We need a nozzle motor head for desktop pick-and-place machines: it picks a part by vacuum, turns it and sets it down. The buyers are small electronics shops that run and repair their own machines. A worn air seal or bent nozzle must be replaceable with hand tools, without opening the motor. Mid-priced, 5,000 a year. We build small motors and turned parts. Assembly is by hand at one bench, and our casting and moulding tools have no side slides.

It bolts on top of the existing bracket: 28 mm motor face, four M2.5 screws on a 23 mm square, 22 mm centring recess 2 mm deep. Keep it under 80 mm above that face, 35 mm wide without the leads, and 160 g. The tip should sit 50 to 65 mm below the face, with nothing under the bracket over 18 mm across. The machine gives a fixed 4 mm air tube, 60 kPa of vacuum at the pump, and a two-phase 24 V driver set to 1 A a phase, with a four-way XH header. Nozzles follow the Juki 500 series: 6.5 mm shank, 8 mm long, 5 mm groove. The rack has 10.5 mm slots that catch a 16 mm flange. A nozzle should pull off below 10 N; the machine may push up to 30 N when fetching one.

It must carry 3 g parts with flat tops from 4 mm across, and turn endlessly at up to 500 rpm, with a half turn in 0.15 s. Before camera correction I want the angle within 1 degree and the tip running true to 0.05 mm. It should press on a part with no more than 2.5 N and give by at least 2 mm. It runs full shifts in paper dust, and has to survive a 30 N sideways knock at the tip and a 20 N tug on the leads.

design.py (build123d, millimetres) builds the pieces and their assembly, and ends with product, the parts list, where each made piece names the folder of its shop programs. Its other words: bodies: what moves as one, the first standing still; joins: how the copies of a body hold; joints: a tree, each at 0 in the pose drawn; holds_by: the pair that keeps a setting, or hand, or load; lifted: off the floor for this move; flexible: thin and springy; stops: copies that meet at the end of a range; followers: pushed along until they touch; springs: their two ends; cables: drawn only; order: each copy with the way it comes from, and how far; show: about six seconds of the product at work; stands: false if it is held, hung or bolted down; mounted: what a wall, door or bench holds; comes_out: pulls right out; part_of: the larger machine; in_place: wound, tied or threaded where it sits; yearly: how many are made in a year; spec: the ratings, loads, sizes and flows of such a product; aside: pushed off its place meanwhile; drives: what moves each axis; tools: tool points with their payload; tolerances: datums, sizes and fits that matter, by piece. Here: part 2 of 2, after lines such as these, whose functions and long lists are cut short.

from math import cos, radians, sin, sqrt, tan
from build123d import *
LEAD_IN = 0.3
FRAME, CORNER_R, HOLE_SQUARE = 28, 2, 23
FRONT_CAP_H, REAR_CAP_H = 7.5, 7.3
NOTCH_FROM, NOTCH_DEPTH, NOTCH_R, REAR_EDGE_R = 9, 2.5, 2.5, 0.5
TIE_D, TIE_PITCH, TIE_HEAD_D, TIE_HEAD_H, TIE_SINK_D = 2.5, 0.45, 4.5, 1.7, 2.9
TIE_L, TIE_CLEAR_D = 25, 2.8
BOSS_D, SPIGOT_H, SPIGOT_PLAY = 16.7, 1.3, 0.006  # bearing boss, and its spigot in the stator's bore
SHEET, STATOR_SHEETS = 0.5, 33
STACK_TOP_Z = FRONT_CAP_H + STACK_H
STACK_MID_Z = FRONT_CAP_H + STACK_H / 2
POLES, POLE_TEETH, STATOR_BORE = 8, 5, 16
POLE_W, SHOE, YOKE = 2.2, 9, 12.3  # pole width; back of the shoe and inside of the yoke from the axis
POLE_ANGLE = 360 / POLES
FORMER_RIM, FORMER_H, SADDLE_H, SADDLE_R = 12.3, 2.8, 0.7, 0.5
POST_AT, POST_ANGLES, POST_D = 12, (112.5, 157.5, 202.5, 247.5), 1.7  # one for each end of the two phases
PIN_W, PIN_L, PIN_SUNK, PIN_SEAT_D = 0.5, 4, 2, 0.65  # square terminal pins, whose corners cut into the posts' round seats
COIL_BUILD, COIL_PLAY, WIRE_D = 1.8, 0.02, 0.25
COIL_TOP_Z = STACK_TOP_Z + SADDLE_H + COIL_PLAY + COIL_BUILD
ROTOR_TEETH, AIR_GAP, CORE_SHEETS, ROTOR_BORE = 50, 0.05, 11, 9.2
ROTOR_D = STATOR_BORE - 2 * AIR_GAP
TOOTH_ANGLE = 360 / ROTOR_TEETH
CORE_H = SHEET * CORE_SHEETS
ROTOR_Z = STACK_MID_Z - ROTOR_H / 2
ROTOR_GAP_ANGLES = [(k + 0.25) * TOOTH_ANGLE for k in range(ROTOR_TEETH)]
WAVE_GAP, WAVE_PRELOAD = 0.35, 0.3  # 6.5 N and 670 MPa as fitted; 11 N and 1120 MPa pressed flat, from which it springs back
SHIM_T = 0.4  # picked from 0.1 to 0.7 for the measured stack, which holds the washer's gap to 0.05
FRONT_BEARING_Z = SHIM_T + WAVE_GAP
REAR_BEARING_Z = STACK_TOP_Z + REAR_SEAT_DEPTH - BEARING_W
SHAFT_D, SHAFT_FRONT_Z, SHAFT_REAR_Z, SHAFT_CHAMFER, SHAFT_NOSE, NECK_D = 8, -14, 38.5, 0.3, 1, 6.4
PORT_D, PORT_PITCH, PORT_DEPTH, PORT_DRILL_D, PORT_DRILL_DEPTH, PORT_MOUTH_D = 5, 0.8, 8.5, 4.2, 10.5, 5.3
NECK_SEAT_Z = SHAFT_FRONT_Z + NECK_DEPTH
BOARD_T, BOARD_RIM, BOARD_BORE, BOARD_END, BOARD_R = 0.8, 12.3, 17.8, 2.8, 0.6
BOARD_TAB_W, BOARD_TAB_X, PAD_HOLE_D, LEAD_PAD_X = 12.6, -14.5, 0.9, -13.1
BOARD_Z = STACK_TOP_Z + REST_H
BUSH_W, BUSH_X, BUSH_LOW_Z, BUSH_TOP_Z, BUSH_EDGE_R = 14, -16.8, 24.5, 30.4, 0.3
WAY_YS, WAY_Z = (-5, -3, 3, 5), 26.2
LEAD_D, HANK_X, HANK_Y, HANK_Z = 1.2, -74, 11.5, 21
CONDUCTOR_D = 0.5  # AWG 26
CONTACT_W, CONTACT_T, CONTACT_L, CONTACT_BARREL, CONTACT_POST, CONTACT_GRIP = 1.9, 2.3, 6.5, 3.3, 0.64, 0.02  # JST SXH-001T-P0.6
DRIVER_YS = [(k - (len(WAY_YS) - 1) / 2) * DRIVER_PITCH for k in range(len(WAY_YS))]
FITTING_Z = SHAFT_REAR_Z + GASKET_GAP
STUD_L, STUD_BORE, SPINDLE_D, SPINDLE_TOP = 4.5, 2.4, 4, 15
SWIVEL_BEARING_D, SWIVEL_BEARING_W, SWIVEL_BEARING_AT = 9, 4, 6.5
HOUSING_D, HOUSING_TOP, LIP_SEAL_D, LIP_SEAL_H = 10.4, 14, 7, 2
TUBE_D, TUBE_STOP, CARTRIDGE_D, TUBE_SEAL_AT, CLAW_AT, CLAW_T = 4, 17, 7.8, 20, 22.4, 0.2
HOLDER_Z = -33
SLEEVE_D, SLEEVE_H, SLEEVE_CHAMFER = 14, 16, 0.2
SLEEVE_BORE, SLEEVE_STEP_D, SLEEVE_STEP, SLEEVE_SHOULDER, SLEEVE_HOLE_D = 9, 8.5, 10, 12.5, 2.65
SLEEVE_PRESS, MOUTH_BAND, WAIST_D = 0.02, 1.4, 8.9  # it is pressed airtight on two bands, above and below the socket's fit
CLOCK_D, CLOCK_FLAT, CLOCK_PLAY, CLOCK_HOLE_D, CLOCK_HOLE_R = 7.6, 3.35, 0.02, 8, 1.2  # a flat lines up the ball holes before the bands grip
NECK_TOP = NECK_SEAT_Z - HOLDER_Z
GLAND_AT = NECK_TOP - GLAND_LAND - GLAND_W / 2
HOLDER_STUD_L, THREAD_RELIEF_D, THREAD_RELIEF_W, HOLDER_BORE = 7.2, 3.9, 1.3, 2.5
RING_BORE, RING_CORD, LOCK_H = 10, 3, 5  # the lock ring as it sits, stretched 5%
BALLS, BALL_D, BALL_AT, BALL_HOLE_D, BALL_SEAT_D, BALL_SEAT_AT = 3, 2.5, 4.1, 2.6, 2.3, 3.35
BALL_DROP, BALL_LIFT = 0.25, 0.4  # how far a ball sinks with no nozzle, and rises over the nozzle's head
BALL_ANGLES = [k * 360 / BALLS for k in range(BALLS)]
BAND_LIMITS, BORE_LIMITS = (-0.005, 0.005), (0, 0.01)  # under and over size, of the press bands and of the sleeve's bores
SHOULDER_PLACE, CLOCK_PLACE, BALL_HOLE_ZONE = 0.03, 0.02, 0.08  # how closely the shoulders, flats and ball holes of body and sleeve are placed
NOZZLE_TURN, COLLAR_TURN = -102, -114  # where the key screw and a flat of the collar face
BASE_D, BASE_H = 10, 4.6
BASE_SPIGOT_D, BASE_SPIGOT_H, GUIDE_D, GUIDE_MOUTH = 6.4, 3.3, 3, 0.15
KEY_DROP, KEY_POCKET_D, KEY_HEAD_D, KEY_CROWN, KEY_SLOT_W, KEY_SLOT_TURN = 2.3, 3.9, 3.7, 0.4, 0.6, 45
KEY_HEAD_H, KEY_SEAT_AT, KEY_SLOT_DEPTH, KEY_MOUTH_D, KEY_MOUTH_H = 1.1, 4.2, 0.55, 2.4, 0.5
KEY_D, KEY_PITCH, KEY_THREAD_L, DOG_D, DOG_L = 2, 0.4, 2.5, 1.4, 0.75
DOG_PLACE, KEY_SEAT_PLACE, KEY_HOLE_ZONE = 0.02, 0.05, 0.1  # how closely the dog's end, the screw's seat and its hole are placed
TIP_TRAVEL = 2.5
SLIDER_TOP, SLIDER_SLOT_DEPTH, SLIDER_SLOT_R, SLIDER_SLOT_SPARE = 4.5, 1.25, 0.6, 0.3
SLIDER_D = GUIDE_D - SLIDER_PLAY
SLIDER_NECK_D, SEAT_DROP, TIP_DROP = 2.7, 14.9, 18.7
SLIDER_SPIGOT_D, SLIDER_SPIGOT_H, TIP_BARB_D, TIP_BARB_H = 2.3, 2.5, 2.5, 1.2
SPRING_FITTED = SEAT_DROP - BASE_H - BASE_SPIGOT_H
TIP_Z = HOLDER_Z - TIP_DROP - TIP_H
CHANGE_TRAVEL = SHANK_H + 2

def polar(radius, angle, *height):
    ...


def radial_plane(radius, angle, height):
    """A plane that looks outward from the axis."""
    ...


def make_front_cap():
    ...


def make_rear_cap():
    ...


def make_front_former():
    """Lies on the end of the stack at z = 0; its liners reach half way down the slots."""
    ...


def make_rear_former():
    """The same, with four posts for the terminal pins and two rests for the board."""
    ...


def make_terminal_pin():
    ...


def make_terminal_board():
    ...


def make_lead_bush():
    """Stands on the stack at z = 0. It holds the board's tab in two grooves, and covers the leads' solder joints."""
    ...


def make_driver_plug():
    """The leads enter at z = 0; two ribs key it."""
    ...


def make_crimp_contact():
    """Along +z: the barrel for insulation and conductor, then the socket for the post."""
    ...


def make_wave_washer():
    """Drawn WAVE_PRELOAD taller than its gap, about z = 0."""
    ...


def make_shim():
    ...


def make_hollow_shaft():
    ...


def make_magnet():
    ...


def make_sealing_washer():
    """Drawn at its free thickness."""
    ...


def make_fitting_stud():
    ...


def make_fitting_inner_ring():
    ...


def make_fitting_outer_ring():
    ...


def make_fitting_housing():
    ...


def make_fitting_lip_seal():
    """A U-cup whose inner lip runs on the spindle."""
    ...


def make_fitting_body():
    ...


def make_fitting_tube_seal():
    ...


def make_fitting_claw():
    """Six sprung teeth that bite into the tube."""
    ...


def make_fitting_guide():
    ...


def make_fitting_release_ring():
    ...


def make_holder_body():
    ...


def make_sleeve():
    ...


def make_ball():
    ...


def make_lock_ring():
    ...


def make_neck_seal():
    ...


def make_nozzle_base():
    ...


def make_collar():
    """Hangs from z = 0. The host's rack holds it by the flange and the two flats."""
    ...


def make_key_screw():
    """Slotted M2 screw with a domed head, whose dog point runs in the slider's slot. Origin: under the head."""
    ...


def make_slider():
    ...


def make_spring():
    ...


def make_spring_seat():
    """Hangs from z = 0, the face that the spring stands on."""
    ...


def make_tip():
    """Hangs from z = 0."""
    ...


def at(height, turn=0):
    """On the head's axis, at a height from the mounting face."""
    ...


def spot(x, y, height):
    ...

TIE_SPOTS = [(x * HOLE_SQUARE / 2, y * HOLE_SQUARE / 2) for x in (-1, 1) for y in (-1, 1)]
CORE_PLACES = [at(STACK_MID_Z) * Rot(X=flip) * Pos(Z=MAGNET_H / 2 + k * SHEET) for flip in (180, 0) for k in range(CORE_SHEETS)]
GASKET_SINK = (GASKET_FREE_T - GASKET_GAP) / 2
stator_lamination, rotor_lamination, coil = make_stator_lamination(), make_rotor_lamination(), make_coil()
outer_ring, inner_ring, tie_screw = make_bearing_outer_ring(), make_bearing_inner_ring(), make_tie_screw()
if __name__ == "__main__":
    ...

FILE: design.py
    pin, contact, ball = make_terminal_pin(), make_crimp_contact(), make_ball()
    hank, fitting, nozzle = Pos(spot(HANK_X, HANK_Y, HANK_Z)), at(FITTING_Z), at(HOLDER_Z, NOZZLE_TURN)
    assembly = Compound(children=[
        at(0) * make_front_cap(),  # Front cap-1
        *[at(FRONT_CAP_H + k * SHEET) * stator_lamination for k in range(STATOR_SHEETS)],  # Stator lamination
        at(FRONT_CAP_H) * Rot(X=180) * make_front_former(),  # Front former-1
        at(STACK_TOP_Z) * make_rear_former(),  # Rear former-1
        *[at(STACK_MID_Z, k * POLE_ANGLE) * coil for k in range(POLES)],  # Coil
        *[at(STACK_TOP_Z + FORMER_H - PIN_SUNK, a) * Pos(X=POST_AT) * pin for a in POST_ANGLES],  # Terminal pin
        at(BOARD_Z) * make_terminal_board(),  # Terminal board-1
        at(STACK_TOP_Z) * make_lead_bush(),  # Lead bush-1
        hank * make_driver_plug(),  # Driver plug-1
        *[hank * Pos(Y=y) * contact for y in DRIVER_YS],  # Crimp contact
        at(STACK_TOP_Z) * make_rear_cap(),  # Rear cap-1
        *[at(STACK_TOP_Z + REAR_CAP_H - NOTCH_DEPTH) * Pos(x, y) * tie_screw for x, y in TIE_SPOTS],  # Tie screw
        *[at(z) * outer_ring for z in (FRONT_BEARING_Z, REAR_BEARING_Z)],  # Bearing outer ring
        *[at(z) * inner_ring for z in (FRONT_BEARING_Z, REAR_BEARING_Z)],  # Bearing inner ring
        at(0) * make_shim(),  # Shim-1
        at(SHIM_T + WAVE_GAP / 2) * make_wave_washer(),  # Wave washer-1
        at(0) * make_hollow_shaft(),  # Hollow shaft-1
        *[place * rotor_lamination for place in CORE_PLACES],  # Rotor lamination
        at(ROTOR_Z + CORE_H) * make_magnet(),  # Magnet-1
        at(SHAFT_REAR_Z - GASKET_SINK) * make_sealing_washer(),  # Sealing washer-1
        fitting * make_fitting_stud(),  # Fitting stud-1
        fitting * Pos(Z=SWIVEL_BEARING_AT) * make_fitting_inner_ring(),  # Fitting inner ring-1
        fitting * Pos(Z=SWIVEL_BEARING_AT) * make_fitting_outer_ring(),  # Fitting outer ring-1
        fitting * make_fitting_housing(),  # Fitting housing-1
        fitting * Pos(Z=HOUSING_TOP - LIP_SEAL_H) * make_fitting_lip_seal(),  # Fitting lip seal-1
        fitting * make_fitting_body(),  # Fitting body-1
        fitting * make_fitting_tube_seal(),  # Fitting tube seal-1
        fitting * make_fitting_claw(),  # Fitting claw-1
        fitting * make_fitting_guide(),  # Fitting guide-1
        fitting * make_fitting_release_ring(),  # Fitting release ring-1
        at(HOLDER_Z) * make_holder_body(),  # Holder body-1
        at(HOLDER_Z + GLAND_AT) * make_neck_seal(),  # Neck seal-1
        at(HOLDER_Z) * make_sleeve(),  # Sleeve-1
        *[at(HOLDER_Z + LOCK_H, a) * Pos(X=BALL_AT) * ball for a in BALL_ANGLES],  # Ball
        at(HOLDER_Z + LOCK_H) * make_lock_ring(),  # Lock ring-1
        nozzle * make_nozzle_base(),  # Nozzle base-1
        at(HOLDER_Z - BASE_H, COLLAR_TURN) * make_collar(),  # Collar-1
        nozzle * radial_plane(KEY_SEAT_AT, 0, -KEY_DROP).location * Rot(Z=-KEY_SLOT_TURN) * make_key_screw(),  # Key screw-1
        nozzle * make_slider(),  # Slider-1
        nozzle * Pos(Z=-SEAT_DROP) * make_spring(),  # Spring-1
        nozzle * Pos(Z=-SEAT_DROP) * make_spring_seat(),  # Spring seat-1
        nozzle * Pos(Z=-TIP_DROP) * make_tip(),  # Tip-1
    ])


# ---------------------------------------------------------------- product

def copies(name, count, first=1):
    return [f"{name}-{k}" for k in range(first, first + count)]


def thread(male, d, pitch, start, end):
    return {"male": male, "d": d, "pitch": pitch, "from": list(start), "to": list(end)}


def put(names, way, travel):
    return {"put": [names] if isinstance(names, str) else names, "from": list(way), "travel": travel}


def stacked(sheets, way):
    """The steps by which the die presses each sheet onto the one before."""
    return [{"put": sheets[:1]}, *[put(name, way, 5) for name in sheets[1:]]]


def cable(d, finish, points, first, last):
    """A cable on the frame through points; first and last are its headings at the points at either end."""
    inner = points[len(first) - 1:len(points) - len(last) + 1]
    ways = [*first, *[tuple((Vector(b) - Vector(a)).normalized()) for a, b in zip(inner, inner[2:])], *last]
    return {"d": d, "finish": finish, "through": [["frame", spot(*p), list(way)] for p, way in zip(points, ways)]}


UP, DOWN, LEFT, RIGHT = (0, 0, 1), (0, 0, -1), (-1, 0, 0), (1, 0, 0)
STATOR, FRONT_CORE, REAR_CORE = copies("Stator lamination", STATOR_SHEETS), copies("Rotor lamination", CORE_SHEETS), copies("Rotor lamination", CORE_SHEETS, CORE_SHEETS + 1)
CORES = FRONT_CORE + REAR_CORE
PINS, CONTACTS, LOCK_BALLS = copies("Terminal pin", len(POST_ANGLES)), copies("Crimp contact", len(WAY_YS)), copies("Ball", BALLS)
SWIVEL = [f"Fitting {part}-1" for part in ("outer ring", "housing", "lip seal", "body", "tube seal", "claw", "guide", "release ring")]
FITTING = "rotary push-in fitting KSH04-M5, 4 mm tube, 500 rpm"
BEARING = "ball bearing MR148ZZ 8x14x4"

LEAD_ROUTES = {
    "#101010": [(-20.5, -5, 27), (-24.5, -5, 31), (-29, -5, 34), (-34, -5, 35), (-45, -5, 33.5), (-59.5, -5.5, 33.5), (-67.5, -2.5, 33.5), (-75.5, -1.5, 32),
                (-79.5, -8, 31.5), (-74, -14.5, 31.5), (-62.5, -14, 26.5), (-58, -11, 24.5), (-57, -7, 23.5), (-59.5, -2, 23), (-62.5, 0.5, 20), (-64, 1, 14),
                (-66, 2.5, 8.5), (-70, 6, 7.5), (-73.5, 8.5, 11)],  # black
    "#b5121f": [(-21, -3, 27), (-24, -3, 30.5), (-27, -2, 34), (-31.5, -1.5, 35.5), (-40.5, -1, 34), (-48, -2, 32), (-60.5, -2, 32.5), (-65.5, -1, 30.5),
                (-68, 1.5, 25), (-67.5, 2, 17.5), (-68.5, 1, 8), (-73.5, 6, 4.5), (-75, 12.5, 10.5)],  # red
    "#0b6545": [(-21, 3.5, 26), (-26, 3.5, 26.5), (-33, 4.5, 24), (-41, 4, 21.5), (-51, 5, 24), (-61.5, 6, 29), (-69, 6, 33), (-77, 3, 33),
                (-81, -4, 30), (-78.5, -10, 30), (-71.5, -12.5, 30), (-64, -11.5, 26.5), (-59, -10.5, 23.5), (-57, -6, 21.5), (-58.5, -0.5, 23), (-65, 2.5, 26),
                (-71.5, 4, 22), (-77, -1.5, 13.5), (-79.5, 2.5, 7), (-77, 10, 8.5)],  # green
    "#14237a": [(-22.5, 5.5, 24.5), (-29, 7.5, 19.5), (-36, 7, 17), (-44.5, 7, 19.5), (-53.5, 7.5, 25), (-62, 8, 30), (-69, 8, 32), (-77.5, 4, 30),
                (-81, -4, 28.5), (-78.5, -9.5, 28.5), (-71.5, -11, 28.5), (-64, -11, 25), (-59.5, -10, 22), (-57.5, -6, 20), (-58.5, -1, 21), (-65, 4.5, 24),
                (-71.5, 5.5, 18), (-77, 0.5, 8), (-81, 8.5, 3), (-76, 15.5, 11)],  # blue
}
DRIVER_WAYS = (0, 2, 1, 3)  # black, red, green, blue: A+, B+, A-, B-


def lead(y, driver_way, colour, route):
    far_y = HANK_Y + DRIVER_YS[driver_way]
    points = [(BOARD_TAB_X, y, WAY_Z), (BUSH_X - LEAD_D / 2, y, WAY_Z), *route, (HANK_X, far_y, HANK_Z - 2 * LEAD_D), (HANK_X, far_y, HANK_Z + CONTACT_BARREL)]
    return cable(LEAD_D, f"{colour} plastic", points, [LEFT] * 2, [UP] * 2)


def stripped_end(y):
    """A lead's conductor inside the bush, up through its pad."""
    return cable(CONDUCTOR_D, "tin", [(BOARD_TAB_X, y, WAY_Z), (LEAD_PAD_X, y, BOARD_Z), (LEAD_PAD_X, y, BOARD_Z + BOARD_T)], [RIGHT], [UP] * 2)


def over_coils(phase, angle, rise):
    """A point of the winding wire above the rear ends of the coils; each phase keeps to its own circle."""
    return polar((SHOE + YOKE) / 2 + (phase - 0.5) * 2 * WIRE_D, angle, COIL_TOP_Z + rise)


def jumper(pole):
    """The wire from a coil to the next of its phase, two poles on."""
    start, span = pole * POLE_ANGLE + TOOTH_ANGLE, 2 * (POLE_ANGLE - TOOTH_ANGLE)
    points = [over_coils(pole % 2, start + span * k / 4, 2 * WIRE_D if 0 < k < 4 else WIRE_D / 2) for k in range(5)]
    return cable(WIRE_D, "copper", points, [polar(1, start + 90, 0)], [polar(1, start + span + 90, 0)])


def coil_end(pole, pin_angle):
    """The wire from a coil to the pin beside it, round which the winder wraps it."""
    way = 1 if pin_angle > pole * POLE_ANGLE else -1
    start = pole * POLE_ANGLE + way * TOOTH_ANGLE
    ends = [over_coils(pole % 2, start, WIRE_D / 2), polar(POST_AT, pin_angle, (STACK_TOP_Z + FORMER_H + BOARD_Z) / 2)]
    return cable(WIRE_D, "copper", ends, [polar(1, start + way * 90, 0)], [polar(1, pin_angle + way * POLE_ANGLE, 0)])


LEADS = [*[lead(y, driver_way, *route) for y, driver_way, route in zip(WAY_YS, DRIVER_WAYS, LEAD_ROUTES.items())], *[stripped_end(y) for y in WAY_YS]]
# Phase A runs over poles 5, 7, 1 and 3, phase B over poles 6, 0, 2 and 4; each coil is wound against the one before it
WINDING = [*[jumper(pole) for pole in (5, 7, 1, 6, 0, 2)], *[coil_end(pole, angle) for pole, angle in zip((3, 4, 5, 6), POST_ANGLES)]]


def sleeve_fit(press, limits, flat, hole_d, hole_at):
    """The tolerances of either side of the sleeve's seat: both bands stay tight, and shoulder and flat line up the ball holes."""
    bands = ((SLEEVE_BORE, (LEAD_IN + MOUTH_BAND) / 2), (SLEEVE_STEP_D, (SLEEVE_STEP + SLEEVE_SHOULDER) / 2))
    return {"features": [*[{"at": [(d + press) / 2, 0, z], "size": limits} for d, z in bands],
                         {"at": [(CLOCK_FLAT + SLEEVE_STEP_D / 2) / 2, 0, SLEEVE_SHOULDER], "place": SHOULDER_PLACE},
                         {"at": [flat, 0, (SLEEVE_SHOULDER + SLEEVE_H) / 2], "place": CLOCK_PLACE},
                         *[{"at": polar(hole_at, a, LOCK_H), "d": hole_d, "position": BALL_HOLE_ZONE} for a in BALL_ANGLES]]}


def size_band(size, diameter, height, angle=0):
    """The tolerance of the round face that has this diameter at this height."""
    return {"at": polar(diameter / 2, angle, height), "size": size}


product = {
    "name": "Pick-and-place nozzle rotation head",
    "yearly": 5000,
    "pieces": {
        "Front cap": {"folder": "front_cap", "material": "aluminium A380", "finish": "#262624 paint",
                      "threads": [thread(False, TIE_D, TIE_PITCH, (x, y, FRONT_CAP_H), (x, y, 0)) for x, y in TIE_SPOTS]},
        "Rear cap": {"folder": "rear_cap", "material": "aluminium A380", "finish": "#262624 paint"},
        "Stator lamination": {"folder": "stator_lamination", "material": "electrical steel M400-50A", "finish": "#2c2b25 paint"},
        "Front former": {"folder": "front_former", "material": "PA6", "finish": "white plastic"},
        "Rear former": {"folder": "rear_former", "material": "PA6", "finish": "white plastic"},
        "Coil": {"bought": "enamelled copper wire 0.25 mm, winding of 32 turns, 0.53 ohm, 1 A", "material": "copper", "finish": "copper", "grams": 0.7},
        "Terminal board": {"folder": "terminal_board", "material": "FR4", "finish": "green plastic"},
        "Terminal pin": {"bought": "square bobbin pin 0.5 x 0.5 x 4, tinned", "material": "phosphor bronze", "finish": "tin"},
        "Lead bush": {"folder": "lead_bush", "material": "PA6", "finish": "#dcd8cc plastic"},
        "Driver plug": {"bought": "4-way keyed plug XHP-4, 3 A", "material": "PA6", "finish": "white plastic"},
        "Crimp contact": {"bought": "crimp socket contact SXH-001T-P0.6, AWG 28 to 22, 3 A", "material": "phosphor bronze", "finish": "tin"},
        "Tie screw": {"bought": "pan head screw JIS B 1111 M2.5x25 with locking patch", "material": "bolt steel 23MnB4", "finish": "zinc steel",
                      "threads": [thread(True, TIE_D, TIE_PITCH, (0, 0, 0), (0, 0, -TIE_L))]},
        "Bearing outer ring": {"bought": BEARING, "material": "bearing steel 100Cr6", "finish": "steel", "grams": 1.4},
        "Bearing inner ring": {"bought": BEARING, "material": "bearing steel 100Cr6", "finish": "steel", "grams": 0.7},
        "Wave washer": {"bought": "wave washer 11 x 13.8 x 0.15 for a 14 mm bearing, 3 waves, 0.65 free", "material": "spring steel", "finish": "blackened steel", "flexible": True},
        "Shim": {"bought": "shim ring 11 x 13.8 x 0.4", "material": "spring steel", "finish": "steel"},
        "Hollow shaft": {"folder": "hollow_shaft", "material": "stainless steel 303", "finish": "stainless steel",
                         "threads": [thread(False, PORT_D, PORT_PITCH, (0, 0, z), (0, 0, z + way * PORT_DEPTH)) for z, way in ((NECK_SEAT_Z, 1), (SHAFT_REAR_Z, -1))]},
        "Rotor lamination": {"folder": "rotor_lamination", "material": "electrical steel M400-50A", "finish": "steel"},
        "Magnet": {"bought": "ring magnet NdFeB N38SH 15 x 9.3 x 1.5, axial", "finish": "nickel", "grams": 1.2},
        "Sealing washer": {"bought": "M5 sealing washer 5 x 7.2 x 0.7, NBR on a steel core", "material": "rubber NBR", "finish": "black rubber"},
        "Fitting stud": {"bought": FITTING, "material": "brass C360", "finish": "nickel", "threads": [thread(True, PORT_D, PORT_PITCH, (0, 0, 0), (0, 0, -STUD_L))]},
        "Fitting inner ring": {"bought": FITTING, "material": "bearing steel 100Cr6", "finish": "steel"},
        "Fitting outer ring": {"bought": FITTING, "material": "bearing steel 100Cr6", "finish": "steel"},
        "Fitting housing": {"bought": FITTING, "material": "brass C360", "finish": "nickel"},
        "Fitting lip seal": {"bought": FITTING, "material": "rubber NBR", "finish": "black rubber"},
        "Fitting body": {"bought": FITTING, "material": "PBT-GF30", "finish": "#dcd8c6 plastic"},
        "Fitting tube seal": {"bought": FITTING, "material": "rubber NBR", "finish": "black rubber"},
        "Fitting claw": {"bought": FITTING, "material": "stainless steel 304", "finish": "stainless steel"},
        "Fitting guide": {"bought": FITTING, "material": "brass C360", "finish": "nickel"},
        "Fitting release ring": {"bought": FITTING, "material": "acetal (POM)", "finish": "#2f62b0 plastic"},
        "Holder body": {"folder": "holder_body", "material": "stainless steel 303", "finish": "stainless steel",
                        "threads": [thread(True, PORT_D, PORT_PITCH, (0, 0, NECK_TOP + HOLDER_STUD_L), (0, 0, NECK_TOP + THREAD_RELIEF_W))]},
        "Neck seal": {"bought": "ORING 4.5x1", "material": "rubber NBR", "finish": "black rubber"},
        "Sleeve": {"folder": "sleeve", "material": "brass C360", "finish": "brass"},
        "Ball": {"bought": "BALL 2.5"},
        "Lock ring": {"bought": "ORING 9.5x3", "material": "rubber NBR", "finish": "black rubber"},
        "Nozzle base": {"folder": "nozzle_base", "material": "stainless steel 420", "finish": "stainless steel",
                        "threads": [thread(False, KEY_D, KEY_PITCH, (KEY_SEAT_AT - KEY_MOUTH_H, 0, -KEY_DROP), (GUIDE_D / 2, 0, -KEY_DROP))]},
        "Collar": {"folder": "collar", "material": "ABS", "finish": "#12703a plastic"},
        "Key screw": {"folder": "key_screw", "material": "stainless steel 420", "finish": "stainless steel",
                      "threads": [thread(True, KEY_D, KEY_PITCH, (0, 0, -KEY_PITCH), (0, 0, -KEY_THREAD_L))]},
        "Slider": {"folder": "slider", "material": "stainless steel 420", "finish": "blackened steel"},
        "Spring": {"folder": "spring", "material": "stainless steel 304", "finish": "stainless steel"},
        "Spring seat": {"folder": "spring_seat", "material": "ABS", "finish": "#12703a plastic"},
        "Tip": {"folder": "tip", "material": "TPU", "finish": "black rubber"},
    },
    "bodies": {
        "frame": ["Front cap-1"],
        "rotor": ["Hollow shaft-1", *CORES, "Magnet-1", *copies("Bearing inner ring", 2), "Sealing washer-1",
                  "Fitting stud-1", "Fitting inner ring-1", "Holder body-1", "Neck seal-1", "Sleeve-1", "Lock ring-1"],
        "swivel body": SWIVEL,
        **{f"ball {k}": [name] for k, name in enumerate(LOCK_BALLS, 1)},
        "nozzle": ["Nozzle base-1", "Collar-1", "Key screw-1", "Spring-1"],
        "tip": ["Slider-1", "Spring seat-1", "Tip-1"],
    },
    "joins": [
        *[[a, b, "crimp"] for stack in (STATOR, FRONT_CORE, REAR_CORE) for a, b in zip(stack, stack[1:])],  # dowel crimping: the die swages each peg into the next sheet's pit
        *[[name, "Rear former-1", "press"] for name in PINS],
        *[[name, "Terminal board-1", "solder"] for name in PINS],  # with the wrapped coil end
        *[[name, "Driver plug-1", "press"] for name in CONTACTS],
        *[[f"Fitting {a}-1", f"Fitting {b}-1", "press"] for a, b in (("inner ring", "stud"), ("outer ring", "housing"), ("housing", "body"), ("guide", "body"))],
        *[[name, "Hollow shaft-1", "glue"] for name in [*CORES, "Magnet-1"]],  # retaining compound; the key clocks the cores
        *[[name, "Hollow shaft-1", "press"] for name in copies("Bearing inner ring", 2)],
        ["Sleeve-1", "Holder body-1", "press"],
        ["Holder body-1", "Hollow shaft-1", "glue"],  # a weak thread locker, at 0.7 N m; a thin spanner on the neck undoes it
        ["Fitting stud-1", "Hollow shaft-1", "glue"],  # a weak thread locker, which a spanner undoes
        ["Key screw-1", "Nozzle base-1", "glue"],  # a dry precoat on the thread's upper half locks and seals it, and can't run to the slider
        ["Collar-1", "Nozzle base-1", "overmould"],
        ["Spring seat-1", "Slider-1", "overmould"],
        ["Tip-1", "Slider-1", "press"],  # stretched over the barb
    ],
    "joints": [
        {"name": "rotation", "type": "hinge", "on": "frame", "moves": "rotor", "at": spot(0, 0, STACK_MID_Z), "axis": UP},
        {"name": "swivel", "type": "hinge", "on": "rotor", "moves": "swivel body", "at": spot(0, 0, FITTING_Z + SWIVEL_BEARING_AT), "axis": UP},
        {"name": "nozzle change", "type": "slide", "on": "rotor", "moves": "nozzle", "at": spot(0, 0, HOLDER_Z), "axis": DOWN, "range": [0, CHANGE_TRAVEL],
         "comes_out": True, "lifted": True, "holds_by": ["Ball-1", "Nozzle base-1"]},
        *[{"name": f"lock {k}", "type": "slide", "on": "rotor", "moves": f"ball {k}", "at": spot(*polar(BALL_AT, a, HOLDER_Z + LOCK_H)), "axis": polar(1, a, 0), "range": [-BALL_DROP, BALL_LIFT]}
          for k, a in enumerate(BALL_ANGLES, 1)],
        {"name": "tip slide", "type": "slide", "on": "nozzle", "moves": "tip", "at": spot(0, 0, HOLDER_Z - KEY_DROP), "axis": UP, "range": [0, TIP_TRAVEL]},
    ],
    "stops": [{"joint": "nozzle change", "at": 0, "between": ["Nozzle base-1", "Holder body-1"]},
              {"joint": "tip slide", "at": 0, "between": ["Slider-1", "Key screw-1"]},
              {"joint": "tip slide", "at": TIP_TRAVEL, "between": ["Slider-1", "Nozzle base-1"]}],
    "followers": [{"joint": f"lock {k}", "between": [name, "Nozzle base-1"], "toward": -1} for k, name in enumerate(LOCK_BALLS, 1)],
    "springs": [{"copy": "Spring-1", "from": ["tip", spot(0, 0, HOLDER_Z - SEAT_DROP)], "to": ["nozzle", spot(0, 0, HOLDER_Z - SEAT_DROP + SPRING_FITTED)]},
                *[{"copy": "Lock ring-1", "from": ["rotor", spot(*polar(-RING_BORE / 2, a, HOLDER_Z + LOCK_H))],
                   "to": [f"ball {k}", spot(*polar(BALL_AT + BALL_D / 2, a, HOLDER_Z + LOCK_H))]} for k, a in enumerate(BALL_ANGLES, 1)]],
    # Two-phase hybrid stepper, 1.8 degrees a step, 1:1; teeth, gap and magnet give 0.061 to 0.068 N m with both phases at 1 A, rated 0.06; the fitting limits it to 500 rpm.
    "drives": [{"joint": "rotation", "by": [STATOR[STATOR_SHEETS // 3], CORES[CORE_SHEETS // 2]], "rated": 0.04, "peak": 0.06, "speed": 3000, "brake": False}],
    "tools": [{"on": "Tip-1", "at": spot(0, 0, TIP_Z), "payload_kg": 0.003}],
    # Supply: one rail, 24 V from the host through its bipolar chopper driver, set to 1.0 A a phase (2.1 V across 2.1 ohm).
    # Phase A: black and green leads, plug ways 1 and 2. Phase B: red and blue leads, ways 3 and 4. The leads are AWG 26, soldered into the board; plug, leads and tracks bear 2 A.
    # The head has no brake, encoder, sensor or fan. The host's stop button cuts the driver's rail; its valve switches the vacuum.
    "cables": LEADS + WINDING,

    "order": [
        {"group": "stator", "steps": [
            *stacked(STATOR, UP), put("Front former-1", DOWN, 12), put("Rear former-1", UP, 12), put(PINS, UP, 5),
            {"put": copies("Coil", POLES), "in_place": "wound"},
            {"group": "terminals", "steps": [{"put": ["Terminal board-1"]}, put("Lead bush-1", LEFT, 5)]},
            put("@terminals", UP, 8)]},
        {"group": "rotor", "steps": [
            {"group": "front core", "steps": stacked(FRONT_CORE, DOWN)}, {"group": "rear core", "steps": stacked(REAR_CORE, UP)},
            {"put": ["Hollow shaft-1"]}, put("@front core", UP, 32), put("Magnet-1", UP, 26), put("@rear core", UP, 24),
            put(["Bearing inner ring-1", "Bearing outer ring-1"], DOWN, 20), put(["Bearing inner ring-2", "Bearing outer ring-2"], UP, 16)]},
        {"put": ["Front cap-1"]}, put("Shim-1", UP, 12), put("Wave washer-1", UP, 12), put("@stator", UP, 12), put("@rotor", UP, 50), put("Rear cap-1", UP, 18),
        put(copies("Tie screw", 4), UP, 30),
        {"group": "holder", "steps": [
            {"put": ["Holder body-1"]}, put("Sleeve-1", UP, 34), *[put(name, polar(1, a, 0), 8) for name, a in zip(LOCK_BALLS, BALL_ANGLES)],
            put("Lock ring-1", DOWN, 10), put("Neck seal-1", UP, 12)]},
        put("@holder", DOWN, 15),
        {"group": "fitting", "steps": [{"put": ["Fitting stud-1", "Fitting inner ring-1", *SWIVEL]}, put("Sealing washer-1", DOWN, 8)]},
        put("@fitting", UP, 8),
        {"group": "nozzle", "steps": [
            {"put": ["Nozzle base-1"]}, put("Collar-1", DOWN, 6),
            {"group": "plunger", "steps": [{"put": ["Slider-1"]}, put("Spring seat-1", DOWN, 10), put("Tip-1", DOWN, 5), put("Spring-1", UP, 22)]},
            put("@plunger", DOWN, 18), put("Key screw-1", polar(1, NOZZLE_TURN, 0), 8)]},
        {**put("@nozzle", DOWN, CHANGE_TRAVEL), "aside": {name: polar(BALL_LIFT, a, 0) for name, a in zip(LOCK_BALLS, BALL_ANGLES)}},
        put("Driver plug-1", UP, 10), put(CONTACTS, DOWN, 10),
    ],
    "show": [
        {"move": {"tip slide": TIP_TRAVEL}, "seconds": 0.5},
        {"move": {"tip slide": 0}, "seconds": 0.4},
        {"move": {"rotation": 180, "swivel": -180}, "seconds": 1},
        {"move": {"tip slide": TIP_TRAVEL}, "seconds": 0.5},
        {"move": {"tip slide": 0}, "seconds": 0.4},
        {"move": {"rotation": -180, "swivel": 180}, "seconds": 1.4},
        {"move": {"rotation": 0, "swivel": 0}, "seconds": 0.8},
        {"move": {"nozzle change": CHANGE_TRAVEL}, "seconds": 0.7},
        {"move": {"nozzle change": 0}, "seconds": 0.7},
    ],
    "tolerances": {"Holder body": sleeve_fit(SLEEVE_PRESS, BAND_LIMITS, CLOCK_FLAT - CLOCK_PLAY, BALL_HOLE_D, BALL_AT),
                   "Sleeve": sleeve_fit(0, BORE_LIMITS, CLOCK_FLAT, SLEEVE_HOLE_D, (SLEEVE_BORE + RING_BORE) / 4),
                   "Front cap": {"features": [size_band("h6", STATOR_BORE - SPIGOT_PLAY, FRONT_CAP_H + SPIGOT_H / 2)]},
                   "Rear cap": {"features": [size_band("h6", STATOR_BORE - SPIGOT_PLAY, -SPIGOT_H / 2)]},
                   "Stator lamination": {"features": [size_band("JS6", STATOR_BORE, SHEET / 2)]},
                   "Rotor lamination": {"features": [size_band("js6", ROTOR_D, SHEET / 2, ROTOR_GAP_ANGLES[0] + TOOTH_ANGLE / 2)]},
                   "Slider": {"features": [size_band("h5", SLIDER_D, SLIDER_TOP / 2)]},
                   "Key screw": {"features": [{"at": [0, 0, -KEY_THREAD_L - DOG_L], "place": DOG_PLACE}]},
                   "Nozzle base": {"features": [{"at": [KEY_SEAT_AT, (KEY_MOUTH_D + KEY_POCKET_D) / 4, -KEY_DROP], "place": KEY_SEAT_PLACE},
                                                {"at": [KEY_SEAT_AT - KEY_THREAD_L / 2, 0, -KEY_DROP], "d": KEY_D, "position": KEY_HOLE_ZONE},
                                                size_band("H5", GUIDE_D, SLIDER_TOP / 2)]}},
    "stands": False,
    "mounted": ["Front cap-1"],
    "part_of": "pick-and-place machine",
    "spec": {
        "grams": 140,
        "volts": 24,
        "watts": 4.2,  # both phases at 1 A; the heat leaves through the stack and the flange
        "mates": [["Front cap-1", f"holes {HOLE_SQUARE}"]],  # NEMA 11
        "loads": [{"on": "Tip-1", "newtons": 2.1, "way": UP},  # placing a part
                  {"on": "Collar-1", "newtons": 10, "way": DOWN},  # pulling the nozzle
                  {"on": "Collar-1", "newtons": 30, "way": UP},  # seating it firmly
                  {"on": "Lead bush-1", "newtons": 20, "way": LEFT},  # a tug on the leads
                  {"on": "Slider-1", "newtons": 30, "way": LEFT, "at": spot(0, 0, HOLDER_Z - TIP_DROP - SLIDER_SPIGOT_H)}],  # a knock on the tip
        "flows": [{"of": "air", "bar": 0.6, "in": spot(0, 0, TIP_Z + 0.5), "out": spot(0, 0, FITTING_Z + TUBE_STOP + 1), "bore": 1.6}],
    },
}
